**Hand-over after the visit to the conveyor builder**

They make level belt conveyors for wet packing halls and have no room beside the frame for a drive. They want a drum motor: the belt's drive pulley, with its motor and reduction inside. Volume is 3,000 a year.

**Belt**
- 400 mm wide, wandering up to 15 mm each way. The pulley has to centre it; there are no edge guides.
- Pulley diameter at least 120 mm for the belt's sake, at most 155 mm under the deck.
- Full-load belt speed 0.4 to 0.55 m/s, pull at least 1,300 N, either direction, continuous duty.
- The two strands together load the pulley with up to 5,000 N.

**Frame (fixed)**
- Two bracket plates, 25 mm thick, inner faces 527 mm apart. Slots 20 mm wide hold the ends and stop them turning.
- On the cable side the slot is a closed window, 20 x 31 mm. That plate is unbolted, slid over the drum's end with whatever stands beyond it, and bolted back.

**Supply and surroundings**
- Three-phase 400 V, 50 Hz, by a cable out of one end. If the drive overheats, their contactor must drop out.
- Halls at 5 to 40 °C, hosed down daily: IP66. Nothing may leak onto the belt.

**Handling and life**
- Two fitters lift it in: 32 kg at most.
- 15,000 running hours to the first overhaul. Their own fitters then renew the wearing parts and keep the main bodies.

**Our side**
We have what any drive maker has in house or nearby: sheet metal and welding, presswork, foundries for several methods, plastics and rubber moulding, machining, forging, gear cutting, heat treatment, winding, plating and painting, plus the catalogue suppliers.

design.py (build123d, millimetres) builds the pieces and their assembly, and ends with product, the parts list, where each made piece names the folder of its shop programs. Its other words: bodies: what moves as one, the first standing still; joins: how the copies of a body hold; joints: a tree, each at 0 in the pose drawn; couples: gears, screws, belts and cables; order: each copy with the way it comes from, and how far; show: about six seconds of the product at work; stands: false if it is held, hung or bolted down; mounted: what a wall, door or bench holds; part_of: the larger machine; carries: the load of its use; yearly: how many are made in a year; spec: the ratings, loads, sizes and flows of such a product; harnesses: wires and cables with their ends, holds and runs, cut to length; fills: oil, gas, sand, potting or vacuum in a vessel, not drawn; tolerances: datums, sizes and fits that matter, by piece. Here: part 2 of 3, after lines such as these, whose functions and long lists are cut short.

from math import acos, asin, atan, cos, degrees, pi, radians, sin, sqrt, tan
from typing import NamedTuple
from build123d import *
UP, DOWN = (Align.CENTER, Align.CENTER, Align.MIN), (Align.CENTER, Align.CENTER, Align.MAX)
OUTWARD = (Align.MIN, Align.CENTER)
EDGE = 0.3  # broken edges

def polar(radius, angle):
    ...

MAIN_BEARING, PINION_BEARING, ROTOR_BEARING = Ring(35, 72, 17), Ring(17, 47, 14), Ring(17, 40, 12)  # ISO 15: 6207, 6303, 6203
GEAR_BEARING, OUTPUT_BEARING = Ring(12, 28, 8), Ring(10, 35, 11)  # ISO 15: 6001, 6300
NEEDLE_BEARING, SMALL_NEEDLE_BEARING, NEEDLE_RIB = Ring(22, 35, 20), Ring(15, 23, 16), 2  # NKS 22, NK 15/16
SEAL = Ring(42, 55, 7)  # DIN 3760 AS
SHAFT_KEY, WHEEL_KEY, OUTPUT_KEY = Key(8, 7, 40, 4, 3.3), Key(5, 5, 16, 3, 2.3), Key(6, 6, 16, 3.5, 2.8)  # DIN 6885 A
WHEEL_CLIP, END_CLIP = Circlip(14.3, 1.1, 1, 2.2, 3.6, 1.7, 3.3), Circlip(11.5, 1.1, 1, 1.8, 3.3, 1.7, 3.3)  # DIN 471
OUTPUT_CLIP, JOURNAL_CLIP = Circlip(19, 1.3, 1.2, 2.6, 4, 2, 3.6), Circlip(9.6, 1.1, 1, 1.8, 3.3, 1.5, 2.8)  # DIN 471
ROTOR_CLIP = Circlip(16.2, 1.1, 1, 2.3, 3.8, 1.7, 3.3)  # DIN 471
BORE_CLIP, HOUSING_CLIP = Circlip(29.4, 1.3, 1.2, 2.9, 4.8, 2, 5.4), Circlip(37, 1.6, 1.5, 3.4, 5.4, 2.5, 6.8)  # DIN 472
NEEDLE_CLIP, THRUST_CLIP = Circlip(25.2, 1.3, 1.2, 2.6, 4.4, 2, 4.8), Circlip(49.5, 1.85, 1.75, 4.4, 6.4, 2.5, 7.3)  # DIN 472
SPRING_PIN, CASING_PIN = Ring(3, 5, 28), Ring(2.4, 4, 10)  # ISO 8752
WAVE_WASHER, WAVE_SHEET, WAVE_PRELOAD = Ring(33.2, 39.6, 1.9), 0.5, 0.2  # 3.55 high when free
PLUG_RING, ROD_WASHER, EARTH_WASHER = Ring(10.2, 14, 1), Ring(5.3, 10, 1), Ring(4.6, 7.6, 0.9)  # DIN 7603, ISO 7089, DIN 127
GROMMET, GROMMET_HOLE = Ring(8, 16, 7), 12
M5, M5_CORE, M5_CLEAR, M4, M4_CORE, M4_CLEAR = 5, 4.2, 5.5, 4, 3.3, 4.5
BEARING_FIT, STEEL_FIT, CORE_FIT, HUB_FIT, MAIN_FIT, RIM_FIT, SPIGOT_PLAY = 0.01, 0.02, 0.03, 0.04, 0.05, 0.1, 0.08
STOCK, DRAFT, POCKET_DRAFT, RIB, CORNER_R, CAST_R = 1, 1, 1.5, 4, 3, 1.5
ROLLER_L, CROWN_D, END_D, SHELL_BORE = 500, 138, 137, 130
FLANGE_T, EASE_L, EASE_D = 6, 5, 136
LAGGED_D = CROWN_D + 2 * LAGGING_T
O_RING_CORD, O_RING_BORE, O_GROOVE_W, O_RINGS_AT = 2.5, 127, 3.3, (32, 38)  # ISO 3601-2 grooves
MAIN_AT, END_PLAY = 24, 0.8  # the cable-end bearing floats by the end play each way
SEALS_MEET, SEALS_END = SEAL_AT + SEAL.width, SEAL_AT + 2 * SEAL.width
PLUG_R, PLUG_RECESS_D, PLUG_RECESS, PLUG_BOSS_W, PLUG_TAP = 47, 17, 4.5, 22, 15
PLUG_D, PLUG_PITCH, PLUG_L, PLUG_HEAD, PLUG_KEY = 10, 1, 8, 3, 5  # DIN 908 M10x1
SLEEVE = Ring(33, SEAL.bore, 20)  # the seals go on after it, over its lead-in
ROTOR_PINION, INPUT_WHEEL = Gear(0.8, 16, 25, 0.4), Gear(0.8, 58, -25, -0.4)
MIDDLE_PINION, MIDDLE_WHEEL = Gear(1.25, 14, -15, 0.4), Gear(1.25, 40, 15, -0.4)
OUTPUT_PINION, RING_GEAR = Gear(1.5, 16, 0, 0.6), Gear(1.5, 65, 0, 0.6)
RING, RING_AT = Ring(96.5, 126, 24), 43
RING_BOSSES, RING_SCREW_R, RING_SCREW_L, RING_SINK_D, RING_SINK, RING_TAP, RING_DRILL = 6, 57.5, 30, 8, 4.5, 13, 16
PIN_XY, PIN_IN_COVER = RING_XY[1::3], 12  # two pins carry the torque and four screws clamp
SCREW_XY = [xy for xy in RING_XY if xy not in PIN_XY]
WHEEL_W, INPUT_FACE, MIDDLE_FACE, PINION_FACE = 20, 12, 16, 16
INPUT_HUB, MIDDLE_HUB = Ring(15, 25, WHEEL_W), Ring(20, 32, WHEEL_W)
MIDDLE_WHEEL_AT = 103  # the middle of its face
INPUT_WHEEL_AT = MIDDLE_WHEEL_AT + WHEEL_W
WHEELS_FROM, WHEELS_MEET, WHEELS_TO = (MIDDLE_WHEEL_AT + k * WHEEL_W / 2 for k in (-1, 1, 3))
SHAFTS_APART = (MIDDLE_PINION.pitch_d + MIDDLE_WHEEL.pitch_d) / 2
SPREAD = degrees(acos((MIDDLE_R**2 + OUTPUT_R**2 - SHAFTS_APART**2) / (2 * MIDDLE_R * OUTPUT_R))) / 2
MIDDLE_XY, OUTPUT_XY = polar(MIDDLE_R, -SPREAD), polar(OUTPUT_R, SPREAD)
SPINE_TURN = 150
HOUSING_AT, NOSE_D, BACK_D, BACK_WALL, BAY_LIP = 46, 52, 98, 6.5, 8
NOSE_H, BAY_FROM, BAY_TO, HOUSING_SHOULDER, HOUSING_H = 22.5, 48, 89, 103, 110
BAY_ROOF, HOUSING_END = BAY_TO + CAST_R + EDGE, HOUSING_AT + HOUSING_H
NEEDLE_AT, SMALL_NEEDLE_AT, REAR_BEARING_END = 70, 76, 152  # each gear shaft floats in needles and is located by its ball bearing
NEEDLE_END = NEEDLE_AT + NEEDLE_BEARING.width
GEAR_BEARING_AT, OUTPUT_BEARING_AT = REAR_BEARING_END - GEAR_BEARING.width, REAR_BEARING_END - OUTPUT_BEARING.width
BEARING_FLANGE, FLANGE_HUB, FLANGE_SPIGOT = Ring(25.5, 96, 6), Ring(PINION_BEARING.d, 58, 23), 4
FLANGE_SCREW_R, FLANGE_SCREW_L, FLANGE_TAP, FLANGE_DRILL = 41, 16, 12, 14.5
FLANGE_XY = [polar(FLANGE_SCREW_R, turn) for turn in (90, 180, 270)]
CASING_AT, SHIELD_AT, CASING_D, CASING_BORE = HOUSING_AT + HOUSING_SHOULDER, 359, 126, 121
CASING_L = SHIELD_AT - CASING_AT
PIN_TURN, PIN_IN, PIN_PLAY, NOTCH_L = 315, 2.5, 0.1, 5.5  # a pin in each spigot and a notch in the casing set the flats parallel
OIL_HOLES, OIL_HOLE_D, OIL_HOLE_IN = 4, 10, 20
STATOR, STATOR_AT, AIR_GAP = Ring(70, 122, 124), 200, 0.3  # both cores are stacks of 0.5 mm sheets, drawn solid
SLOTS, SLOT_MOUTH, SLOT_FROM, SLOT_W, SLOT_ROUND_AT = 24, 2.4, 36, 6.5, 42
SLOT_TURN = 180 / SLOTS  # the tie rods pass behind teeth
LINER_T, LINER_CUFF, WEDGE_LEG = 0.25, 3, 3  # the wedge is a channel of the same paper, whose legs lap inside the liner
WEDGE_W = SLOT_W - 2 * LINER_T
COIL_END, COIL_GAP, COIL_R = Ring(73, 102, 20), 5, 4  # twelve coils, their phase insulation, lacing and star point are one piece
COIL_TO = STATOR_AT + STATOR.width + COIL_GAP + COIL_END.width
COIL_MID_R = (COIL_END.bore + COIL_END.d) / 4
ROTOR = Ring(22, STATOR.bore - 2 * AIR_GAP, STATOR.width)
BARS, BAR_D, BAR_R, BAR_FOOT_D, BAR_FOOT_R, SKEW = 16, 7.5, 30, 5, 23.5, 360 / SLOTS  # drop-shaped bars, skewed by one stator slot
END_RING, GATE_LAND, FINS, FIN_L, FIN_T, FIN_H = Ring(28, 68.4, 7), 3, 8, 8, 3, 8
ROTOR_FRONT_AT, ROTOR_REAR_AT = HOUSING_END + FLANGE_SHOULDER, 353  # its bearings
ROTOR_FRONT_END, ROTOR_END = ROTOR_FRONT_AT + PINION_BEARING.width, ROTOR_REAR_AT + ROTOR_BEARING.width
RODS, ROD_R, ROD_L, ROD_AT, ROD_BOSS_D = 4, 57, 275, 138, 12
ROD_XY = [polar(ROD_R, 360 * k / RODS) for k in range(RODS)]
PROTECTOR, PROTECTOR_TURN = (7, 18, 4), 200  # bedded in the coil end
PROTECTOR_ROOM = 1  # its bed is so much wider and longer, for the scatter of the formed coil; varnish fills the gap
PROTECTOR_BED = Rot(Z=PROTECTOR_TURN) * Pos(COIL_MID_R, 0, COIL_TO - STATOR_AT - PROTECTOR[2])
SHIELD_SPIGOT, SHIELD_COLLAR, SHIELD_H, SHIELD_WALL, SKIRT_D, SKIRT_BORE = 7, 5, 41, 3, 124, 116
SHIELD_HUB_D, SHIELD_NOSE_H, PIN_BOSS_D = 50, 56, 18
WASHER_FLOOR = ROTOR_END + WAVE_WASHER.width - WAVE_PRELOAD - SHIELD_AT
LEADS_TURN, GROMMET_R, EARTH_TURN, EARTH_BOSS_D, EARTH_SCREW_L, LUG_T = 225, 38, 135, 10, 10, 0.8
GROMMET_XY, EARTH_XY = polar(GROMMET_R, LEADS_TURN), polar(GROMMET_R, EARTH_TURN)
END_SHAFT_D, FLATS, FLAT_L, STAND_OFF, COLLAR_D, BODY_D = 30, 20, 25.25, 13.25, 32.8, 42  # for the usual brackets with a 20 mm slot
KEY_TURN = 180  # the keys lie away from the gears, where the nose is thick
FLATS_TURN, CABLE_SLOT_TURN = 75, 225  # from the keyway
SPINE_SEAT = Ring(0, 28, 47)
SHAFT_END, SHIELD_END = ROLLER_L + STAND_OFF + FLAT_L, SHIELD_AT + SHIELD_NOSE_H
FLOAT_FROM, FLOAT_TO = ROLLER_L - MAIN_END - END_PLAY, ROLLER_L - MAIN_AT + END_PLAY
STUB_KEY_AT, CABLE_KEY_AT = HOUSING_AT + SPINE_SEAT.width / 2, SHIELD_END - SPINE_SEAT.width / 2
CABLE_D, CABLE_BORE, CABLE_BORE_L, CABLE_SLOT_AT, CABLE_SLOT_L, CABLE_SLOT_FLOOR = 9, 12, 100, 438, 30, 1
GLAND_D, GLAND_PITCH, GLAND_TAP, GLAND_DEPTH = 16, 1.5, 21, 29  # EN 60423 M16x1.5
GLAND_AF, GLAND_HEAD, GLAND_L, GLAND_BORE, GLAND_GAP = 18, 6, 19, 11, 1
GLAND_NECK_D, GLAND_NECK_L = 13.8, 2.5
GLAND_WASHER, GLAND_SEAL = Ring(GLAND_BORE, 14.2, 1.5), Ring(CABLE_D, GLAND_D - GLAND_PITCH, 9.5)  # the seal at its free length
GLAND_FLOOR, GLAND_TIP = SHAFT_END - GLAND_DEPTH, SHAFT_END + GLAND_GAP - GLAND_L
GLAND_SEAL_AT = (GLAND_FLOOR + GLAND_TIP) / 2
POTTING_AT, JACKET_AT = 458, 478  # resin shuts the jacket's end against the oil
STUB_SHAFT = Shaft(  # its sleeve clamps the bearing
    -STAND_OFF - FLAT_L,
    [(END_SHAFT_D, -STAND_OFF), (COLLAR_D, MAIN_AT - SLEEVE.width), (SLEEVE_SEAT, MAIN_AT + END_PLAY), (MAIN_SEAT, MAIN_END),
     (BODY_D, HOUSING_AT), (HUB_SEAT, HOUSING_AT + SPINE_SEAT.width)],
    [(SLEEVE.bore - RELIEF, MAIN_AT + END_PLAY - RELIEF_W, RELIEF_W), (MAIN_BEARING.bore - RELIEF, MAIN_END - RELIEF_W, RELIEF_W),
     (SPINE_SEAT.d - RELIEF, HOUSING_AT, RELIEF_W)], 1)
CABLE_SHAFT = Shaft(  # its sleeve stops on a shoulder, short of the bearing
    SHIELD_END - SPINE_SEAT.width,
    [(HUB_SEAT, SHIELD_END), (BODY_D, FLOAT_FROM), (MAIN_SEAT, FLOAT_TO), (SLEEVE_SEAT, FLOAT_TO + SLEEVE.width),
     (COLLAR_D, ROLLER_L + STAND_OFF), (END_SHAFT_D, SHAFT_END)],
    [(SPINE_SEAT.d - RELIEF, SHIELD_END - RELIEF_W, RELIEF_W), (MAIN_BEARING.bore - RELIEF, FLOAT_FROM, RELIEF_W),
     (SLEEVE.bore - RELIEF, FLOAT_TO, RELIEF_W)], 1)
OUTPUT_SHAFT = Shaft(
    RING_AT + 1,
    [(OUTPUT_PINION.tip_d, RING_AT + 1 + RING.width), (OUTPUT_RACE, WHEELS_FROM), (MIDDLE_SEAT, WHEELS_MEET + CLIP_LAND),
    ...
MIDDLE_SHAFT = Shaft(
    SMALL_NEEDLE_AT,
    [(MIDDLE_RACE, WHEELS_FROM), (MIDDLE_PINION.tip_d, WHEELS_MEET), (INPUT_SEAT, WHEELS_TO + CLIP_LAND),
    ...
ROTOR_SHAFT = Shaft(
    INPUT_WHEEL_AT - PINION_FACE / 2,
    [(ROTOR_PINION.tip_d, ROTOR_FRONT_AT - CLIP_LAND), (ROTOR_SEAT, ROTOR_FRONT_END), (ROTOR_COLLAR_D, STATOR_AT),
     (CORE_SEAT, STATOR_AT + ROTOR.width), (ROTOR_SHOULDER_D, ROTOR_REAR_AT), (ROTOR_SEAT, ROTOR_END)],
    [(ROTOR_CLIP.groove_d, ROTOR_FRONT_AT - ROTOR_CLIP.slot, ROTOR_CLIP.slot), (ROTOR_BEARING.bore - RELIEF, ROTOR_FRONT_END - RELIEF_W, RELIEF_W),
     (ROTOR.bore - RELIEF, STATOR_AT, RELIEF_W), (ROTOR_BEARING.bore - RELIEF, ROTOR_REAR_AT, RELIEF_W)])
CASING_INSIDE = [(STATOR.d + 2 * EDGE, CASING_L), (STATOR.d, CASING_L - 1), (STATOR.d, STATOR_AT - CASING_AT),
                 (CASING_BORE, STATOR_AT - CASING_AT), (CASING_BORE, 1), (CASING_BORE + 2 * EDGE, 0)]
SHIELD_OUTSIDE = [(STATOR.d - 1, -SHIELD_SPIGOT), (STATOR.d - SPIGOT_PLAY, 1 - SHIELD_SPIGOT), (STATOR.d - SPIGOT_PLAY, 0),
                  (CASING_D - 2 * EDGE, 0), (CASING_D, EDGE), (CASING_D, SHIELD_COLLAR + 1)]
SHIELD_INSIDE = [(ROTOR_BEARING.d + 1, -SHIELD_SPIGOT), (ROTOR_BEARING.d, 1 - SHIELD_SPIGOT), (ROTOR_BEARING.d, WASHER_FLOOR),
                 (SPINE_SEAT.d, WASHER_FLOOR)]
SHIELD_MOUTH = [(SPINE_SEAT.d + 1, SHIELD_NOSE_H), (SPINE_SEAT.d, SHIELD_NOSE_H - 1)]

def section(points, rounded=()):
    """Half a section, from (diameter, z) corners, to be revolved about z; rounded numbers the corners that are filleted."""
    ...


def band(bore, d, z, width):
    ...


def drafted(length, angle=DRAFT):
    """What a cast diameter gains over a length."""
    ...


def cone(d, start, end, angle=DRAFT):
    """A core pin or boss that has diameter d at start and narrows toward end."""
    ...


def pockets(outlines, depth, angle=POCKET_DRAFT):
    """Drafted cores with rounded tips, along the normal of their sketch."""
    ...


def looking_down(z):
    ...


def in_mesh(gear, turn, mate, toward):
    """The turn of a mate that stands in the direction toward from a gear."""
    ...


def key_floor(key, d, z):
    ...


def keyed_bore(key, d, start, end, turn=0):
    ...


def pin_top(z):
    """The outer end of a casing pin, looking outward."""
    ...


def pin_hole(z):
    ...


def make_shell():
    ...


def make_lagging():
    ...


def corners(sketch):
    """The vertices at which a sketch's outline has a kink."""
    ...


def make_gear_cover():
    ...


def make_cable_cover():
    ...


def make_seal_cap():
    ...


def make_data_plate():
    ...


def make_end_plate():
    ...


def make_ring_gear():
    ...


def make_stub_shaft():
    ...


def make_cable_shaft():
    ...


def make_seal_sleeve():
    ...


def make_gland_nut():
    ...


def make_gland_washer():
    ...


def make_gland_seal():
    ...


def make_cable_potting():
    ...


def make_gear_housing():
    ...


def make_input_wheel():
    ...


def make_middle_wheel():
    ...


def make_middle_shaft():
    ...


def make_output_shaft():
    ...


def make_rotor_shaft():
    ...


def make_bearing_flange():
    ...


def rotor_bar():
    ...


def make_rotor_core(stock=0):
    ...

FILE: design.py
def make_rotor_cage():
    with BuildPart() as cage:
        revolve(section([(END_RING.bore, 0), (END_RING.d, 0), (END_RING.d, -GATE_LAND),
                         (END_RING.d - drafted(END_RING.width - GATE_LAND, 3 * DRAFT), -END_RING.width),
                         (END_RING.bore + drafted(END_RING.width, 3 * DRAFT), -END_RING.width)]), Axis.Z)
        with BuildSketch(looking_down(-END_RING.width)):
            with PolarLocations((END_RING.bore + END_RING.d) / 4, FINS):
                SlotOverall(FIN_L, FIN_T)
        extrude(amount=FIN_H, taper=3 * DRAFT)
        mirror(about=Plane.XY.offset(ROTOR.width / 2))
        with PolarLocations(0, BARS):
            add(rotor_bar())
    return cage.part


def slot_shape(inset, start):
    """A stator slot on +x, narrowed by inset, from the radius start to its round bottom."""
    with BuildSketch() as slot:
        with Locations((SLOT_ROUND_AT, 0)):
            Circle(SLOT_W / 2 - inset)
            Rectangle(SLOT_ROUND_AT - start, SLOT_W - 2 * inset, align=(Align.MAX, Align.CENTER))
    return slot.sketch


def make_stator_core(stock=0):
    with BuildPart() as core:
        with BuildSketch():
            Circle((STATOR.d + RIM_FIT + stock) / 2)
            Circle(STATOR.bore / 2, mode=Mode.SUBTRACT)
            with PolarLocations(0, SLOTS, SLOT_TURN):
                add(slot_shape(0, SLOT_FROM), mode=Mode.SUBTRACT)
                Rectangle(SLOT_ROUND_AT, SLOT_MOUTH, align=OUTWARD, mode=Mode.SUBTRACT)
            with PolarLocations(STATOR.d / 2, RODS):
                SlotCenterToCenter(STATOR.d - 2 * ROD_R, M5_CLEAR, mode=Mode.SUBTRACT)
        extrude(amount=STATOR.width)
    return core.part


def make_slot_liner():
    with BuildPart() as liner:
        with BuildSketch(Plane.XY.offset(-LINER_CUFF)):
            add(slot_shape(0, SLOT_FROM))
            add(slot_shape(LINER_T, SLOT_FROM), mode=Mode.SUBTRACT)
        extrude(amount=STATOR.width + 2 * LINER_CUFF)
    return liner.part


def wedge_shape(inset):
    """The outline of a wedge in the slot on +x, narrowed by inset."""
    with BuildSketch() as shape:
        with Locations((SLOT_FROM + inset, 0)):
            Rectangle(WEDGE_LEG - inset, WEDGE_W - 2 * inset, align=OUTWARD)
        fillet(shape.vertices().group_by(Axis.X)[0], 2 * LINER_T - inset)
    return shape.sketch


def make_slot_wedge():
    with BuildPart() as wedge:
        with BuildSketch(Plane.XY.offset(-LINER_CUFF)):
            add(wedge_shape(0))
            add(wedge_shape(LINER_T), mode=Mode.SUBTRACT)
        extrude(amount=STATOR.width + 2 * LINER_CUFF)
    return wedge.part


def make_winding():
    with BuildPart() as winding:
        with BuildSketch(Plane.XZ):
            with Locations((COIL_MID_R, -COIL_GAP - COIL_END.width / 2), (COIL_MID_R, STATOR.width + COIL_GAP + COIL_END.width / 2)):
                RectangleRounded((COIL_END.d - COIL_END.bore) / 2, COIL_END.width, COIL_R)
        revolve(axis=Axis.Z)
        with BuildSketch(Plane.XY.offset(STATOR.width / 2)):
            with PolarLocations(0, SLOTS, SLOT_TURN):
                add(slot_shape(LINER_T, SLOT_FROM + WEDGE_LEG) + wedge_shape(LINER_T))
        extrude(amount=(STATOR.width + COIL_END.width) / 2 + COIL_GAP, both=True)
        with Locations(PROTECTOR_BED):
            width, length, height = PROTECTOR
            Box(width + PROTECTOR_ROOM, length + PROTECTOR_ROOM, height, align=UP, mode=Mode.SUBTRACT)
    return winding.part


def make_stator_casing():
    with BuildPart() as casing:
        revolve(section([(CASING_D, 0), (CASING_D, CASING_L), *CASING_INSIDE]), Axis.Z)
        with Locations((0, 0, OIL_HOLE_IN), (0, 0, CASING_L - OIL_HOLE_IN)), PolarLocations(CASING_D / 2, OIL_HOLES, 180 / OIL_HOLES):
            Cylinder(OIL_HOLE_D / 2, OIL_HOLE_D, rotation=(0, 90, 0), mode=Mode.SUBTRACT)
        with BuildSketch(pin_top(0), pin_top(CASING_L)):
            SlotOverall(2 * NOTCH_L, CASING_PIN.d + PIN_PLAY)
        extrude(amount=-CASING_PIN.width, mode=Mode.SUBTRACT)
    return casing.part


def shield_casting():
    mouth, floor, nose, more = -SHIELD_SPIGOT - STOCK, WASHER_FLOOR - STOCK, SHIELD_NOSE_H + STOCK, 2 * STOCK
    with BuildPart() as casting:
        revolve(section([
            (ROTOR_BEARING.d - more, mouth), (STATOR.d + more, mouth), (STATOR.d + more + drafted(SHIELD_SPIGOT), -STOCK),
            (CASING_D + more + drafted(SHIELD_COLLAR + STOCK), -STOCK), (CASING_D + more, SHIELD_COLLAR),
            (SKIRT_D + drafted(SHIELD_H - SHIELD_COLLAR), SHIELD_COLLAR + STOCK), (SKIRT_D, SHIELD_H),
            (SHIELD_HUB_D + more + drafted(nose - SHIELD_H), SHIELD_H), (SHIELD_HUB_D + more, nose), (SPINE_SEAT.d - more, nose),
            (SPINE_SEAT.d - more - drafted(nose - floor), floor),
            (ROTOR_BEARING.d - more - drafted(floor - mouth, 2 * DRAFT), floor)], rounded=(2, 5, 7, 11)), Axis.Z)
        with BuildSketch(Plane.XY.offset(mouth), mode=Mode.PRIVATE) as bays:
            Circle(SKIRT_BORE / 2)
            Circle(SHIELD_HUB_D / 2, mode=Mode.SUBTRACT)
            with PolarLocations(ROD_R, RODS):
                Circle(M5_CLEAR, mode=Mode.SUBTRACT)
                Rectangle(2 * ROD_R, RIB, mode=Mode.SUBTRACT)
            fillet(corners(bays), CORNER_R)
        pin_boss = Pos(*polar(SKIRT_BORE / 2, PIN_TURN)) * cone(PIN_BOSS_D, SHIELD_H, mouth, POCKET_DRAFT)
        add(pockets(bays.sketch, SHIELD_H - SHIELD_WALL - mouth) - pin_boss, mode=Mode.SUBTRACT)
        with Locations(EARTH_XY):
            add(cone(EARTH_BOSS_D + STOCK, SHIELD_H, nose, 2 * POCKET_DRAFT))
        fillet(casting.edges(Select.LAST).sort_by(Axis.Z)[0], CAST_R)
    return casting.part


def make_rear_shield():
    with BuildPart() as shield:
        add(shield_casting())
        revolve(section([*SHIELD_OUTSIDE, (CASING_D, SHIELD_NOSE_H), *SHIELD_MOUTH, *reversed(SHIELD_INSIDE)]), Axis.Z, mode=Mode.INTERSECT)
        add(keyed_bore(SHAFT_KEY, SPINE_SEAT.d, 0, SHIELD_NOSE_H, KEY_TURN), mode=Mode.SUBTRACT)
        add(pin_hole(-PIN_IN), mode=Mode.SUBTRACT)
        with PolarLocations(ROD_R, RODS):
            Hole(M5_CLEAR / 2)
        with Locations(GROMMET_XY):
            Hole(GROMMET_HOLE / 2)
        with Locations(EARTH_XY):
            Hole(M4 / 2)
    return shield.part


# Bought parts

def make_washer(size):
    with BuildPart() as washer:
        Cylinder(size.d / 2, size.width, align=UP)
        Hole(size.bore / 2)
    return washer.part


def make_bearing_ring(size, inner):
    race = size.bore + 0.32 * (size.d - size.bore)
    with BuildPart() as ring:
        add(make_washer(size._replace(d=race) if inner else size._replace(bore=race + 0.1)))
        chamfer(ring.edges().filter_by(GeomType.CIRCLE).group_by(SortBy.RADIUS)[0 if inner else -1], EDGE)
        with Locations((0, 0, size.width / 2)):  # the row of balls in its track
            Torus(race / 2, size.width / 10 + 0.05 * inner, mode=Mode.SUBTRACT if inner else Mode.ADD)
    return ring.part


def make_needle_ring(size):
    needle = (size.d - size.bore) / 4
    with BuildPart() as ring:
        add(make_washer(size._replace(bore=size.bore + 0.4 * needle)))
        chamfer(ring.edges().filter_by(GeomType.CIRCLE), EDGE)
        revolve(band(size.bore, size.bore + 2 * needle, NEEDLE_RIB, size.width - 2 * NEEDLE_RIB), Axis.Z, mode=Mode.SUBTRACT)
    return ring.part


def make_needle_cage(size):
    needle, room = (size.d - size.bore) / 4, size.width - 2 * NEEDLE_RIB
    middle = (size.bore + needle) / 2
    with BuildPart() as cage:
        Cylinder(middle + 0.25 * needle, room - 0.2)
        Cylinder(middle - 0.2 * needle, room, mode=Mode.SUBTRACT)
        with PolarLocations(middle, round(1.5 * pi * middle / needle)):
            Cylinder(needle / 2 - 0.01, room - 1.4)
    return Pos(0, 0, size.width / 2) * cage.part


def make_shaft_seal():
    case = [(0.93, 0), (1, 0.1), (1, 0.9), (0.93, 1), (0.76, 1), (0.72, 0.95), (0.72, 0.28)]  # in parts of its height and width
    lips = [(0.2, 0.28), (0.16, 0.42), (0.26, 0.66), (0.2, 0.95), (0.15, 0.95), (0, 0.72), (0.13, 0.28), (0.13, 0.2), (0, 0.1), (0, 0.04), (0.14, 0)]
    with BuildPart() as seal:
        revolve(section([(SEAL.bore + a * (SEAL.d - SEAL.bore), b * SEAL.width) for a, b in case + lips]), Axis.Z)
    return seal.part


def make_o_ring():
    with BuildPart() as ring:
        Torus((O_RING_BORE + O_RING_CORD) / 2, O_RING_CORD / 2)
    return ring.part


def make_key(size):
    with BuildPart() as key:
        with BuildSketch():
            SlotOverall(size.length, size.width)
        extrude(amount=size.height)
        chamfer(key.faces().filter_by(Axis.Z).edges(), EDGE)
    return key.part


def make_shaft_circlip(size):
    inner, across = size.groove_d / 2, size.gap / 2 + size.hole
    with BuildPart() as clip:
        with BuildSketch() as flat:
            with Locations((0, 0.2 * size.back)):
                Circle(inner + 0.8 * size.back)
            with Locations((-across, -0.6 * inner), (across, -0.6 * inner)):
                Rectangle(2 * size.hole, inner + size.lug, align=(Align.CENTER, Align.MAX))
            Circle(inner + size.lug, mode=Mode.INTERSECT)
            Circle(inner, mode=Mode.SUBTRACT)
            Rectangle(size.gap, inner + 2 * size.lug, align=(Align.CENTER, Align.MAX), mode=Mode.SUBTRACT)
            fillet(flat.vertices(), 0.15 * size.back)
            down = sqrt((inner + size.lug - size.hole) ** 2 - across**2)
            with Locations((-across, -down), (across, -down)):
                Circle(size.hole / 2, mode=Mode.SUBTRACT)
        extrude(amount=size.thick)
    return clip.part


def make_bore_circlip(size):
    outer, across = size.groove_d / 2, size.gap / 2 + size.hole
    reach = outer - size.lug + size.hole
    turn = asin(across / reach)
    with BuildPart() as clip:
        with BuildSketch() as flat:
            Circle(outer + size.back)
            with Locations((0, -0.2 * size.back)):
                Circle(outer - 0.8 * size.back, mode=Mode.SUBTRACT)
            with Locations(Rot(Z=degrees(turn)) * Pos(-size.gap / 4, -outer)):
                Rectangle(2 * size.hole + size.gap / 2, 2 * size.lug)
            mirror(about=Plane.YZ)
            Circle(outer, mode=Mode.INTERSECT)
            Rectangle(size.gap, 2 * outer, align=(Align.CENTER, Align.MAX), mode=Mode.SUBTRACT)
            fillet(flat.vertices(), 0.2 * size.back)
            with Locations(*[(side * across, -reach * cos(turn)) for side in (-1, 1)]):
                Circle(size.hole / 2, mode=Mode.SUBTRACT)
        extrude(amount=size.thick)
    return clip.part


def make_wave_washer():
    wave = (WAVE_WASHER.width - WAVE_SHEET) / 2
    rims = [Edge.make_spline([(*polar(d / 2, a), wave + wave * cos(radians(3 * a))) for a in range(0, 360, 10)], periodic=True)
            for d in (WAVE_WASHER.bore, WAVE_WASHER.d)]
    with BuildPart() as washer:
        extrude(Face.make_surface_from_curves(*rims), amount=WAVE_SHEET, dir=(0, 0, 1))
    return washer.part


def make_socket_screw(d, length, head_d, head_h, key):
    with BuildPart() as screw:
        Cylinder(d / 2, length, align=DOWN)
        Cylinder(head_d / 2, head_h, align=UP)
        ends = screw.edges().sort_by(Axis.Z)
        chamfer([ends[0], ends[-1]], 0.5)
        with BuildSketch(Plane.XY.offset(head_h)):
            RegularPolygon(key / 2, 6, major_radius=False)
        extrude(amount=-d / 2, mode=Mode.SUBTRACT)
    return screw.part


def make_spring_pin(size):
    wall = (size.d - size.bore) / 2
    with BuildPart() as pin:
        Cylinder(size.d / 2, size.width, align=DOWN)
        chamfer(pin.edges().filter_by(GeomType.CIRCLE), wall / 2)
        Hole(size.bore / 2)
        Box(0.6 * wall, size.d, size.width, align=(Align.CENTER, Align.MAX, Align.MAX), mode=Mode.SUBTRACT)
    return pin.part


def make_lock_washer():
    with BuildPart() as washer:
        add(make_washer(EARTH_WASHER))
        with Locations(Location((EARTH_WASHER.d / 2, 0, EARTH_WASHER.width / 2), (30, 0, 0))):
            Box(EARTH_WASHER.d / 2, EDGE, 4 * EARTH_WASHER.width, mode=Mode.SUBTRACT)
    return washer.part


def make_tie_rod():
    with BuildPart() as rod:
        Cylinder(M5 / 2, ROD_L, align=DOWN)
        chamfer(rod.edges().filter_by(GeomType.CIRCLE), 0.5)
    return rod.part


def make_lock_nut(flats_apart=8, height=4.7, collar_d=7.5, collar_h=1.5):
    with BuildPart() as nut:
        with BuildSketch():
            RegularPolygon(flats_apart / 2, 6, major_radius=False)
        extrude(amount=height)
        Cylinder(collar_d / 2, height + collar_h, align=UP)
        fillet(nut.edges().sort_by(Axis.Z)[-1], collar_h / 2)
        Hole(M5 / 2)
    return nut.part


def make_grommet():
    lip = (GROMMET.width - SHIELD_WALL) / 2
    with BuildPart() as grommet:
        revolve(band(GROMMET.bore, GROMMET.d, lip - GROMMET.width, GROMMET.width), Axis.Z)
        fillet(grommet.edges().filter_by(GeomType.CIRCLE), 0.4 * lip)
        revolve(band(GROMMET_HOLE, GROMMET.d, -SHIELD_WALL, SHIELD_WALL), Axis.Z, mode=Mode.SUBTRACT)
    return grommet.part


def make_protector():
    with BuildPart() as protector:
        Box(*PROTECTOR, align=UP)
        fillet(protector.edges().filter_by(Axis.Y), 1)
    return protector.part


# Places

def at(x, turn=SPINE_TURN, xy=(0, 0), spin=0):
    """On the drum's axis, or beside it at xy, with z toward the cable end."""
    return Plane((x, 0, LAGGED_D / 2), x_dir=(0, 1, 0), z_dir=(1, 0, 0)).location * Rot(Z=turn) * Pos(*xy) * Rot(Z=spin)


def spot(x, xy=(0, 0)):
    return list(at(x, xy=xy).position)


def way(turn, length=1):
    return [0, *polar(length, SPINE_TURN + turn)]


def both_ends(depth):
    """The same depth under both end faces, with z inward."""
    return at(depth, 0), at(ROLLER_L - depth, 0) * Rot(X=180)


OUTPUT_SPIN = (SPREAD - (SPREAD + SPINE_TURN) * RING_GEAR.teeth / OUTPUT_PINION.teeth) % (360 / OUTPUT_PINION.teeth)
TO_MIDDLE = -degrees(acos((MIDDLE_XY[0] - OUTPUT_XY[0]) / SHAFTS_APART))
MIDDLE_SPIN = in_mesh(MIDDLE_WHEEL, OUTPUT_SPIN, MIDDLE_PINION, TO_MIDDLE) + 180  # its key passes on the side away from the middle wheel
ROTOR_SPIN = in_mesh(INPUT_WHEEL, MIDDLE_SPIN, ROTOR_PINION, 180 - SPREAD)
SHIELD_BACK = SHIELD_AT + SHIELD_H


def on_middle(x):
    return at(x, xy=MIDDLE_XY, spin=MIDDLE_SPIN)


def on_output(x):
    return at(x, xy=OUTPUT_XY, spin=OUTPUT_SPIN)


def many(piece, *places):
    return [place * piece for place in places]


def around(piece, centre, radius, count, start=0):
    return many(piece, *[centre * place for place in PolarLocations(radius, count, start)])


if __name__ == "__main__":
    main_bearings, seals = both_ends(MAIN_AT), both_ends(SEALS_MEET)
    sleeves = at(MAIN_AT - SLEEVE.width), at(FLOAT_TO + SLEEVE.width) * Rot(X=180)
    housing_clips = [on_output(x) for x in (NEEDLE_END, OUTPUT_BEARING_AT - HOUSING_CLIP.thick, REAR_BEARING_END)]
    shaft_keys = [at(0, spin=KEY_TURN) * key_floor(SHAFT_KEY, SPINE_SEAT.d, x).location for x in (STUB_KEY_AT, CABLE_KEY_AT)]
    casing_pins = [at(0) * pin_top(x).location for x in (CASING_AT + PIN_IN, SHIELD_AT - PIN_IN)]
    plug_seat = ROLLER_L - PLUG_RECESS
    oil_plug = make_socket_screw(PLUG_D, PLUG_L, PLUG_RING.d, PLUG_HEAD, PLUG_KEY)
    ring_screw, earth_screw = (make_socket_screw(M4, length, 7, 4, 3) for length in (RING_SCREW_L, EARTH_SCREW_L))
    flange_screw = make_socket_screw(M5, FLANGE_SCREW_L, 8.5, 5, 4)
    assembly = Compound(children=[
        at(FLANGE_T, 0) * make_shell(),  # Shell-1
        at(FLANGE_T, 0) * make_lagging(),  # Lagging-1
        both_ends(0)[0] * make_gear_cover(),  # Gear cover-1
        both_ends(0)[1] * make_cable_cover(),  # Cable cover-1
        both_ends(0)[1] * make_data_plate(),  # Data plate-1
        both_ends(0)[0] * make_end_plate(),  # End plate-1
        *many(make_seal_cap(), *both_ends(0)),  # Seal cap
        *many(make_o_ring(), *both_ends(O_RINGS_AT[0]), *both_ends(O_RINGS_AT[1])),  # O-ring
        *many(make_shaft_seal(), *seals, *[place * Rot(X=180) for place in seals]),  # Shaft seal
        *many(make_seal_sleeve(), *sleeves),  # Seal sleeve
        *many(make_bearing_ring(MAIN_BEARING, inner=True), *main_bearings),  # Main bearing inner
        *many(make_bearing_ring(MAIN_BEARING, inner=False), *main_bearings),  # Main bearing outer
        *around(make_washer(PLUG_RING), at(plug_seat, 0), PLUG_R, 2),  # Sealing ring
        *around(oil_plug, at(plug_seat + PLUG_RING.width, 0), PLUG_R, 2),  # Oil plug
        at(RING_AT, 0) * make_ring_gear(),  # Ring gear-1
        *many(ring_screw, *[at(RING_AT + RING.width - RING_SINK, 0, xy) for xy in SCREW_XY]),  # Ring gear screw
        *many(make_spring_pin(SPRING_PIN), *[at(RING_AT - PIN_IN_COVER + SPRING_PIN.width, 0, xy, 90) for xy in PIN_XY]),  # Ring gear pin
        at(STUB_SHAFT.at, spin=KEY_TURN) * make_stub_shaft(),  # Stub shaft-1
        at(CABLE_SHAFT.at, spin=KEY_TURN) * make_cable_shaft(),  # Cable shaft-1
        *many(make_key(SHAFT_KEY), *shaft_keys),  # Shaft key
        at(HOUSING_AT) * make_gear_housing(),  # Gear housing-1
        on_output(OUTPUT_SHAFT.at) * make_output_shaft(),  # Output shaft-1
        on_output(MIDDLE_WHEEL_AT) * make_middle_wheel(),  # Middle wheel-1
        on_middle(MIDDLE_SHAFT.at) * make_middle_shaft(),  # Middle shaft-1
        on_middle(INPUT_WHEEL_AT) * make_input_wheel(),  # Input wheel-1
        on_middle(INPUT_WHEEL_AT) * key_floor(WHEEL_KEY, INPUT_HUB.bore, 0).location * make_key(WHEEL_KEY),  # Wheel key-1
        on_middle(WHEELS_TO) * make_shaft_circlip(WHEEL_CLIP),  # Wheel circlip-1
        on_middle(SMALL_NEEDLE_AT) * make_needle_ring(SMALL_NEEDLE_BEARING),  # Small needle bearing ring-1
        on_middle(SMALL_NEEDLE_AT) * make_needle_cage(SMALL_NEEDLE_BEARING),  # Small needle bearing needles-1
        on_middle(SMALL_NEEDLE_AT - NEEDLE_CLIP.thick) * make_bore_circlip(NEEDLE_CLIP),  # Needle circlip-1
        on_middle(GEAR_BEARING_AT) * make_bearing_ring(GEAR_BEARING, inner=True),  # Gear bearing inner-1
        on_middle(GEAR_BEARING_AT) * make_bearing_ring(GEAR_BEARING, inner=False),  # Gear bearing outer-1
        on_middle(REAR_BEARING_END) * make_shaft_circlip(END_CLIP),  # End circlip-1
        on_middle(REAR_BEARING_END) * make_bore_circlip(BORE_CLIP),  # Bore circlip-1
        on_output(MIDDLE_WHEEL_AT) * key_floor(OUTPUT_KEY, MIDDLE_HUB.bore, 0).location * make_key(OUTPUT_KEY),  # Output key-1
        on_output(WHEELS_MEET) * make_shaft_circlip(OUTPUT_CLIP),  # Output circlip-1
        on_output(NEEDLE_AT) * make_needle_ring(NEEDLE_BEARING),  # Needle bearing ring-1
        on_output(NEEDLE_AT) * make_needle_cage(NEEDLE_BEARING),  # Needle bearing needles-1
        on_output(OUTPUT_BEARING_AT) * make_bearing_ring(OUTPUT_BEARING, inner=True),  # Output bearing inner-1
        on_output(OUTPUT_BEARING_AT) * make_bearing_ring(OUTPUT_BEARING, inner=False),  # Output bearing outer-1
        on_output(REAR_BEARING_END) * make_shaft_circlip(JOURNAL_CLIP),  # Journal circlip-1
        *many(make_bore_circlip(HOUSING_CLIP), *housing_clips),  # Housing circlip
        at(HOUSING_END) * make_bearing_flange(),  # Bearing flange-1
        *many(flange_screw, *[at(HOUSING_END + BEARING_FLANGE.width, xy=xy) for xy in FLANGE_XY]),  # Flange screw
        at(ROTOR_SHAFT.at, spin=ROTOR_SPIN) * make_rotor_shaft(),  # Rotor shaft-1
        at(STATOR_AT) * make_rotor_core(),  # Rotor core-1
        at(STATOR_AT) * make_rotor_cage(),  # Rotor cage-1
        at(ROTOR_FRONT_AT) * make_bearing_ring(PINION_BEARING, inner=True),  # Pinion bearing inner-1
        at(ROTOR_FRONT_AT) * make_bearing_ring(PINION_BEARING, inner=False),  # Pinion bearing outer-1
        at(ROTOR_REAR_AT) * make_bearing_ring(ROTOR_BEARING, inner=True),  # Rotor bearing inner-1
        at(ROTOR_REAR_AT) * make_bearing_ring(ROTOR_BEARING, inner=False),  # Rotor bearing outer-1
        at(ROTOR_FRONT_AT - ROTOR_CLIP.thick) * make_shaft_circlip(ROTOR_CLIP),  # Rotor circlip-1
        at(ROTOR_FRONT_END) * make_bore_circlip(THRUST_CLIP),  # Thrust circlip-1
        at(ROTOR_END) * make_wave_washer(),  # Wave washer-1
        at(CASING_AT) * make_stator_casing(),  # Stator casing-1
        *many(make_spring_pin(CASING_PIN), *casing_pins),  # Casing pin
        at(STATOR_AT) * make_stator_core(),  # Stator core-1
        *around(make_slot_liner(), at(STATOR_AT), 0, SLOTS, SLOT_TURN),  # Slot liner
        *around(make_slot_wedge(), at(STATOR_AT), 0, SLOTS, SLOT_TURN),  # Slot wedge
        at(STATOR_AT) * make_winding(),  # Winding-1
        at(STATOR_AT) * PROTECTOR_BED * make_protector(),  # Thermal protector-1
        at(SHIELD_AT) * make_rear_shield(),  # Rear shield-1
        *around(make_tie_rod(), at(ROD_AT + ROD_L), ROD_R, RODS),  # Tie rod
        *around(make_washer(ROD_WASHER), at(SHIELD_BACK), ROD_R, RODS),  # Tie rod washer
        *around(make_lock_nut(), at(SHIELD_BACK + ROD_WASHER.width), ROD_R, RODS),  # Tie rod nut
        at(SHIELD_BACK, xy=GROMMET_XY) * make_grommet(),  # Grommet-1
        at(SHIELD_END + LUG_T, xy=EARTH_XY) * make_lock_washer(),  # Earth washer-1
        at(SHIELD_END + LUG_T + EARTH_WASHER.width, xy=EARTH_XY) * earth_screw,  # Earth screw-1
        *many(make_gland_washer(), at(GLAND_FLOOR), at(GLAND_TIP - GLAND_WASHER.width)),  # Gland washer
        at(GLAND_SEAL_AT - GLAND_SEAL.width / 2) * make_gland_seal(),  # Gland seal-1
        at(SHAFT_END + GLAND_GAP) * make_gland_nut(),  # Gland nut-1
        at(POTTING_AT) * make_cable_potting(),  # Cable potting-1
    ])


def lead(x, radius, turn=LEADS_TURN):
    return spot(x, polar(radius, turn))


def copies(name, count):
    return [f"{name}-{n + 1}" for n in range(count)]


def bearing(name, n):
    return f"{name} bearing inner-{n}", f"{name} bearing outer-{n}"


def needles(name):
    return f"{name} bearing ring-1", f"{name} bearing needles-1"


def put(side, travel, *names, **how):
    return {"put": list(names), "from": side, "travel": travel, **how}


def group(name, first, *steps):
    return {"group": name, "steps": [{"put": [first]}, *steps]}


def cover_fittings(n):
    return [put(CABLE_END if n == 1 else GEAR_END, 30, *bearing("Main", n)),
            *[put(CABLE_END if n == 1 else GEAR_END, 35, f"O-ring-{k}") for k in (n, n + 2)]]


GEAR_END, CABLE_END = [-1, 0, 0], [1, 0, 0]
RATIO = INPUT_WHEEL.teeth / ROTOR_PINION.teeth * MIDDLE_WHEEL.teeth / MIDDLE_PINION.teeth * RING_GEAR.teeth / OUTPUT_PINION.teeth
VOLTS, WATTS, AMPS, BELT_TENSION = 400, 750, 1.85, 5700  # the watts are the rated output; about 1030 are drawn
ROTOR_TORQUE, DRUM_TORQUE = 2850, 104000  # N mm: 0.84 kW at 2815 rpm leave 0.73 kW at the shell
GEAR_STEEL = "case-hardening steel 20MnCr5"
DIE_CAST = "aluminium A356"  # heat-treated to T6 before it is machined
OIL = 1.6  # litres: it stands just over the axis, so the rotor pinion runs in it however the shafts are turned
MADE = {
    "Shell": ("stainless steel 304", "stainless steel"),
    "Lagging": ("rubber NBR", "black rubber"),
    "Gear cover": (DIE_CAST, "aluminium"),
    "Cable cover": (DIE_CAST, "aluminium"),
    "Data plate": ("aluminium 5052-H32", "aluminium"),
    "End plate": ("aluminium 5052-H32", "aluminium"),
    "Seal cap": ("stainless steel 303", "stainless steel"),
    "Seal sleeve": ("stainless steel 420", "stainless steel"),
    "Ring gear": ("nitriding steel 31CrMoV9", "dark steel"),
    "Stub shaft": ("steel C45", "nickel"),
    "Cable shaft": ("steel C45", "nickel"),
    "Gear housing": (DIE_CAST, "aluminium"),
    "Output shaft": (GEAR_STEEL, "steel"),
    "Middle wheel": (GEAR_STEEL, "steel"),
    "Middle shaft": (GEAR_STEEL, "steel"),
    "Input wheel": (GEAR_STEEL, "steel"),
    "Bearing flange": ("aluminium 6061-T6", "aluminium"),
    "Rotor shaft": (GEAR_STEEL, "steel"),
    "Rotor core": ("electrical steel M400-50A", "bright steel"),
    "Rotor cage": ("aluminium A380", "aluminium"),
    "Stator casing": ("mild steel S235", "#5a1a18 paint"),
    "Stator core": ("electrical steel M400-50A", "steel"),
    "Slot liner": ("aramid paper", "white plastic"),
    "Slot wedge": ("aramid paper", "white plastic"),
    "Winding": ("copper winding", "copper"),
    "Rear shield": (DIE_CAST, "aluminium"),
    "Gland washer": ("brass C360", "brass"),
    "Gland seal": ("rubber NBR", "black rubber"),
    "Gland nut": ("brass C360", "nickel"),
    "Cable potting": ("cast epoxy", "black plastic"),
}
CLIP = {"material": "spring steel", "finish": "blackened spring steel", "flexible": True}
RUBBER = {"material": "rubber NBR", "finish": "black rubber"}
BEARING_STEEL = {"material": "bearing steel 100Cr6", "finish": "bright steel"}
KEY_STEEL, PIN_STEEL = {"material": "steel C45", "finish": "bright steel"}, {"material": "spring steel", "finish": "oiled spring steel"}
BOUGHT = {
    **{f"Main bearing {ring}": {"bought": "deep groove ball bearing 6207 C4, 35 x 72 x 17, 27 kN", "grams": grams, **BEARING_STEEL}
       for ring, grams in (("inner", 90), ("outer", 200))},  # the tight seats take up 0.02 of the wide play
    **{f"{name} bearing {ring}": {"bought": f"BEARING {number}"}
       for name, number in (("Pinion", 6303), ("Rotor", 6203), ("Gear", 6001), ("Output", 6300)) for ring in ("inner", "outer")},
    **{f"Needle bearing {part}": {"bought": "needle roller bearing NKS 22, 22 x 35 x 20, 24.6 kN", "grams": grams, **BEARING_STEEL}
       for part, grams in (("ring", 45), ("needles", 18))},
    **{f"Small needle bearing {part}": {"bought": "needle roller bearing NK 15/16, 15 x 23 x 16, 11 kN", "grams": grams, **BEARING_STEEL}
       for part, grams in (("ring", 16), ("needles", 6))},
    "O-ring": {"bought": f"ORING {O_RING_BORE}x{O_RING_CORD}", **RUBBER},
    "Shaft seal": {"bought": "rotary shaft seal 42 x 55 x 7, type AS, nbr, stainless garter", "grams": 12, **RUBBER},
    "Grommet": {"bought": "rubber grommet for a 12 mm hole, 12 x 8, 3 mm panel", "grams": 1, "flexible": True, **RUBBER},
    "Sealing ring": {"bought": "flat sealing ring DIN 7603 10 x 14 x 1, copper, for M10", "material": "copper, annealed",
                     "finish": "copper", "grams": 0.6},
    "Oil plug": {"bought": "screw plug DIN908 M10x1, steel, hexagon socket 5", "material": "mild steel S235", "finish": "zinc steel", "grams": 7,
                 "threads": [{"male": True, "d": PLUG_D, "pitch": PLUG_PITCH, "from": [0, 0, 0], "to": [0, 0, -PLUG_L]}]},
    "Shaft key": {"bought": "parallel key DIN6885 A 8 x 7 x 40, steel C45", "grams": 17, **KEY_STEEL},
    "Wheel key": {"bought": "parallel key DIN6885 A 5 x 5 x 16, steel C45", "grams": 3, **KEY_STEEL},
    "Output key": {"bought": "parallel key DIN6885 A 6 x 6 x 16, steel C45", "grams": 4, **KEY_STEEL},
    "Wheel circlip": {"bought": "shaft circlip DIN 471 15 x 1, groove 14.3 x 1.1", "grams": 0.7, **CLIP},
    "End circlip": {"bought": "shaft circlip DIN 471 12 x 1, groove 11.5 x 1.1", "grams": 0.5, **CLIP},
    "Output circlip": {"bought": "shaft circlip DIN 471 20 x 1.2, groove 19 x 1.3", "grams": 1.3, **CLIP},
    "Journal circlip": {"bought": "shaft circlip DIN 471 10 x 1, groove 9.6 x 1.1", "grams": 0.4, **CLIP},
    "Rotor circlip": {"bought": "shaft circlip DIN 471 17 x 1, groove 16.2 x 1.1", "grams": 0.8, **CLIP},
    "Needle circlip": {"bought": "bore circlip DIN 472 24 x 1.2, groove 25.2 x 1.3", "grams": 1.4, **CLIP},
    "Bore circlip": {"bought": "bore circlip DIN 472 28 x 1.2, groove 29.4 x 1.3", "grams": 1.8, **CLIP},
    "Housing circlip": {"bought": "bore circlip DIN 472 35 x 1.5, groove 37 x 1.6", "grams": 3.3, **CLIP},
    "Thrust circlip": {"bought": "bore circlip DIN 472 47 x 1.75, groove 49.5 x 1.85", "grams": 6.5, **CLIP},
    "Ring gear pin": {"bought": "slotted spring pin ISO 8752 5 x 28, heavy duty, 17.54 kN", "grams": 2.6, **PIN_STEEL},
    "Casing pin": {"bought": "slotted spring pin ISO 8752 4 x 10, heavy duty, 11.24 kN", "grams": 0.6, **PIN_STEEL},
    "Wave washer": {"bought": "wave spring washer for bearing 6203, 39.6 x 33.2 x 0.5, 70 N", "material": "spring steel",
                    "finish": "bright steel", "grams": 1.4, "flexible": True},
    "Thermal protector": {"bought": "bimetal thermal protector for windings, 130 C, opens when hot, 250 V 2.5 A, sleeved",
                          "material": "steel in a polyester sleeve", "finish": "white plastic", "grams": 2},
    "Ring gear screw": {"bought": f"ISO4762 M4x{RING_SCREW_L}"},
    "Flange screw": {"bought": f"ISO4762 M5x{FLANGE_SCREW_L}"},
    "Tie rod": {"bought": f"ROD M5x{ROD_L} 8.8"},
    "Tie rod washer": {"bought": "ISO7089 M5"},
    "Tie rod nut": {"bought": "ISO7040 M5"},
    "Earth washer": {"bought": "spring lock washer M4, DIN 127 B, 4.1 x 7.6 x 0.9", "material": "spring steel", "finish": "zinc steel",
                     "grams": 0.2},

    "Earth screw": {"bought": f"ISO4762 M4x{EARTH_SCREW_L}"},
}
PIECES = {name: {"folder": name.lower().replace(" ", "_"), "material": material, "finish": finish}
          for name, (material, finish) in MADE.items()} | BOUGHT
PIECES["Gland nut"]["threads"] = [{"male": True, "d": GLAND_D, "pitch": GLAND_PITCH, "from": [0, 0, -GLAND_NECK_L], "to": [0, 0, -GLAND_L]}]
PIECES["Cable shaft"]["threads"] = [{"male": False, "d": GLAND_D, "pitch": GLAND_PITCH, "from": [0, 0, SHAFT_END - CABLE_SHAFT.at],
                                     "to": [0, 0, SHAFT_END - CABLE_SHAFT.at - GLAND_TAP]}]
PIECES["Gear housing"]["threads"] = [{"male": False, "d": M5, "pitch": 0.8, "from": [*xy, HOUSING_SHOULDER], "to": [*xy, BAY_TO]} for xy in ROD_XY]

PRESSED = [
    ("Gear cover-1", "Shell-1"), ("Cable cover-1", "Shell-1"), ("Seal cap-1", "Gear cover-1"), ("Seal cap-2", "Cable cover-1"),
    *zip(copies("Shaft seal", 4), ["Gear cover-1", "Cable cover-1"] * 2),
    ("Main bearing outer-1", "Gear cover-1"), ("Main bearing outer-2", "Cable cover-1"),
    *[(pin, holder) for pin in copies("Ring gear pin", 2) for holder in ("Ring gear-1", "Gear cover-1")],
    ("Seal sleeve-1", "Stub shaft-1"), ("Seal sleeve-2", "Cable shaft-1"),
    ("Stub shaft-1", "Gear housing-1"), ("Cable shaft-1", "Rear shield-1"), ("Casing pin-1", "Gear housing-1"), ("Casing pin-2", "Rear shield-1"),
    ("Needle bearing ring-1", "Gear housing-1"), ("Small needle bearing ring-1", "Gear housing-1"),
    ("Input wheel-1", "Middle shaft-1"), ("Middle wheel-1", "Output shaft-1"),
    ("Gear bearing inner-1", "Middle shaft-1"), ("Output bearing inner-1", "Output shaft-1"),
    ("Pinion bearing inner-1", "Rotor shaft-1"), ("Rotor bearing inner-1", "Rotor shaft-1"),
    ("Rotor core-1", "Rotor shaft-1"), ("Stator core-1", "Stator casing-1"),  # these two are shrunk on warm
]
SPRUNG_IN = [("Wheel circlip-1", "Middle shaft-1"), ("End circlip-1", "Middle shaft-1"), ("Output circlip-1", "Output shaft-1"),
             ("Journal circlip-1", "Output shaft-1"), ("Rotor circlip-1", "Rotor shaft-1"), ("Thrust circlip-1", "Bearing flange-1"),
             *[(name, "Gear housing-1") for name in ("Needle circlip-1", "Bore circlip-1", *copies("Housing circlip", 3))],
             ("Grommet-1", "Rear shield-1")]
VARNISHED = [(name, "Winding-1") for name in (*copies("Slot liner", SLOTS), *copies("Slot wedge", SLOTS), "Thermal protector-1")]
VARNISHED += [(name, "Stator core-1") for name in copies("Slot liner", SLOTS)]
THREAD_LOCKED = [*[(name, "Gear cover-1") for name in copies("Ring gear screw", 4)],
                 *[(name, "Gear housing-1") for name in (*copies("Tie rod", RODS), *copies("Flange screw", 3))]]
BONDED = [("Lagging-1", "Shell-1"), ("Data plate-1", "Cable cover-1"), ("End plate-1", "Gear cover-1"), ("Cable potting-1", "Cable shaft-1"),
          ("Gear cover-1", "Shell-1")]  # retaining compound in the press fit that drives; it lets go when warmed

ORDER = [
    {"put": ["Gear housing-1"]},
    group("stub shaft", "Stub shaft-1", put(way(KEY_TURN), 20, "Shaft key-1")),
    put(GEAR_END, 55, "@stub shaft"),  # onto a block in the empty bay
    put(way(PIN_TURN), 15, "Casing pin-1"),
    put(CABLE_END, 95, *needles("Needle")),  # to its shoulder, by a mandrel that the rear bore guides
    put(CABLE_END, 75, "Housing circlip-1"),
    {"put": ["Middle wheel-1"], "path": [[WHEEL_W, 0, 0], way(0, 80)]},  # it hangs loose behind its seat until the key is in
    put(GEAR_END, 200, "Output shaft-1"),
    put(way(OUTPUT_SPIN), 40, "Output key-1", aside={"Middle wheel-1": [WHEEL_W, 0, 0]}),  # a tube through the rear bore presses the wheel home
    put(CABLE_END, 50, "Output circlip-1"),
    put(CABLE_END, 25, "Housing circlip-2"),
    put(CABLE_END, 25, *bearing("Output", 1)),
    *[put(CABLE_END, 15, name) for name in ("Journal circlip-1", "Housing circlip-3")],
    put(way(-SPREAD), 80, "Input wheel-1"),
    group("middle shaft", "Middle shaft-1", put(way(MIDDLE_SPIN), 15, "Wheel key-1")),
    put(GEAR_END, 200, "@middle shaft"),  # a tube through the rear bore backs its wheel; the output shaft turns as the teeth enter
    put(CABLE_END, 30, "Wheel circlip-1"),
    put(CABLE_END, 25, *bearing("Gear", 1)),
    *[put(CABLE_END, 15, name) for name in ("End circlip-1", "Bore circlip-1")],
    put(GEAR_END, 140, *needles("Small needle")),  # until flush with the floor of its passage
    put(GEAR_END, 120, "Needle circlip-1"),
    group("bearing flange", "Bearing flange-1", put(CABLE_END, 25, *bearing("Pinion", 1)), put(CABLE_END, 15, "Thrust circlip-1")),
    group("rotor", "Rotor core-1", put(CABLE_END, 150, "Rotor cage-1"), put(GEAR_END, 190, "Rotor shaft-1"),
          put(GEAR_END, 70, "@bearing flange"), put(GEAR_END, 50, "Rotor circlip-1"), put(CABLE_END, 20, *bearing("Rotor", 1))),
    put(CABLE_END, 60, "@rotor", lead=ROTOR_PINION.lead, at=spot(0)),
    put(CABLE_END, 225, *copies("Flange screw", 3)),
    put(CABLE_END, 25, *copies("Tie rod", RODS)),  # set to height and locked first, they guide stator and shield
    group("stator", "Stator core-1", put(CABLE_END, 135, *copies("Slot liner", SLOTS)), put(CABLE_END, 135, *copies("Slot wedge", SLOTS)),
          {"put": ["Winding-1"], "in_place": "wound"}, put(CABLE_END, 10, "Thermal protector-1"), put(GEAR_END, 190, "Stator casing-1")),
    put(CABLE_END, 225, "@stator"),
    group("rear shield", "Cable shaft-1", put(way(KEY_TURN), 20, "Shaft key-2"), put(GEAR_END, 50, "Rear shield-1"),
          put(way(PIN_TURN), 15, "Casing pin-2"), put(GEAR_END, 20, "Wave washer-1"), put(CABLE_END, 20, "Grommet-1")),
    put(CABLE_END, 65, "@rear shield"),  # the stator's leads are fed through the grommet as it goes on
    put(CABLE_END, 20, *copies("Tie rod washer", RODS)),
    put(CABLE_END, 20, *copies("Tie rod nut", RODS)),
    put(CABLE_END, 20, "Earth washer-1"),
    put(CABLE_END, 20, "Earth screw-1"),
    *[put(CABLE_END, 30, name) for name in ("Gland washer-1", "Gland seal-1", "Gland washer-2", "Gland nut-1")],
    {"put": ["Cable potting-1"], "in_place": "poured"},  # through the slot, with the gland downward
    group("gear cover", "Gear cover-1", *cover_fittings(1), put(CABLE_END, 10, "Ring gear-1"),
          put(CABLE_END, 40, *copies("Ring gear pin", 2)), put(CABLE_END, 40, *copies("Ring gear screw", 4))),
    put(GEAR_END, 115, "@gear cover"),
    group("shell", "Shell-1", {"put": ["Lagging-1"], "in_place": "wound"}),  # as raw strip, then cured, ground and grooved
    put(CABLE_END, 545, "@shell"),
    group("cable cover", "Cable cover-1", *cover_fittings(2)),
    put(CABLE_END, 100, "@cable cover"),
    *[put(side, 80, name) for n, side in ((1, GEAR_END), (2, CABLE_END))
      for name in (f"Seal sleeve-{n}", f"Shaft seal-{n}", f"Shaft seal-{n + 2}", f"Seal cap-{n}")],
    put(GEAR_END, 55, "End plate-1"),
    put(CABLE_END, 55, "Data plate-1"),
    put(CABLE_END, 15, *copies("Sealing ring", 2)),  # the oil is poured in before this step
    put(CABLE_END, 20, *copies("Oil plug", 2)),
]

# Three phases to the star-connected winding, two cores to its thermal protector, and earth
# The fuses, the motor protection switch and the contactor that the protector drops belong to the conveyor
# The stator has PTFE leads; behind the closed shield they are soldered to the cable's cores, which also shuts the strands against oil
PHASES, PHASES_APART, CABLE_OUT, CABLE_DROP = "UVW", 9, 105, 19
LOOP_AT, LOOP_R, LASH_TURN, SPLICE_R, SPLICE_TURN = 433, 26, 105, 36, 175
CORES = [("U", "U.1", "black", AMPS), ("V", "V.1", "brown", AMPS), ("W", "W.1", "grey", AMPS),
         ("T1", "protector.1", "white", 0.1), ("T2", "protector.2", "red", 0.1)]
HARNESS = {
    "name": "Motor cable",
    "after": "Gland nut-1",  # the lug is laid before the earth screw
    "ends": {
        "supply": {"by": "open", "at": [SHAFT_END + CABLE_OUT, 0, LAGGED_D / 2 - CABLE_DROP], "out": [-3, 0, 1]},  # it runs on to 1.5 m
        "jacket": {"by": "strip", "at": spot(JACKET_AT), "along": GEAR_END},
        "splice": {"by": "splice", "at": lead(LOOP_AT, SPLICE_R, SPLICE_TURN), "along": way(SPLICE_TURN + 90), "row": CABLE_END, "pitch": 3.5},
        **{phase: {"on": "Winding-1", "by": "weld", "at": lead(COIL_TO, COIL_MID_R, LEADS_TURN + k * PHASES_APART), "out": CABLE_END,
                   "after": "@stator"} for k, phase in enumerate(PHASES)},
        "protector": {"on": "Thermal protector-1", "by": "lead", "at": lead(COIL_TO, COIL_MID_R, PROTECTOR_TURN),
                      "out": CABLE_END, "row": way(PROTECTOR_TURN + 90), "pitch": 3},
        "earth": {"on": "Earth screw-1", "by": "ring M4", "at": spot(SHIELD_END, EARTH_XY), "out": way(EARTH_TURN - 90), "row": CABLE_END,
                  "fitted_in_place": True},  # crimped once the cable is through its gland
    },
    "holds": {
        "gland": {"by": "Gland seal-1", "at": spot(GLAND_SEAL_AT), "along": CABLE_END},
        "lashing": {"by": "tape", "on": "Cable shaft-1", "at": lead(LOOP_AT, LOOP_R, LASH_TURN), "along": way(LASH_TURN + 90)},
        "fan": {"at": lead(SHIELD_BACK - 15, GROMMET_R), "along": CABLE_END},
    },
    "runs": [["supply", 131, "gland", 37, "jacket"], ["lashing", 60, "earth"],
             {"via": ["jacket", 80, spot(CABLE_SLOT_AT + 8), lead(LOOP_AT, BODY_D / 2, KEY_TURN + CABLE_SLOT_TURN), "lashing"], "cover": "sleeve"},
             ["lashing", 40, "splice", 78, lead(SHIELD_BACK + 5, GROMMET_R), "fan", 44, "protector"], *[["fan", 40, phase] for phase in PHASES]],
    "cables": [{"kind": "6x0.75 oil-resistant cable", "d": CABLE_D, "from": "supply", "to": "jacket",
                "cores": [*[[net, str(n), str(n), colour, amps] for n, (net, _, colour, amps) in enumerate(CORES, 1)],
                          ["PE", "6", "6", "green-yellow", 0]]}],
    "wires": [*[[net, f"jacket.{n}", f"splice.{n}", f"0.75 mm2 {colour} 600 V", amps] for n, (net, _, colour, amps) in enumerate(CORES, 1)],
              *[[net, f"splice.{n}", to, f"0.75 mm2 {colour} PTFE 600 V", amps] for n, (net, to, colour, amps) in enumerate(CORES, 1)],
              ["PE", "jacket.6", "earth.1", "0.75 mm2 green-yellow 600 V", 0]],
}

product = {
    "name": "Conveyor drum motor 138 x 500",
    "yearly": 3000,
    "pieces": PIECES,
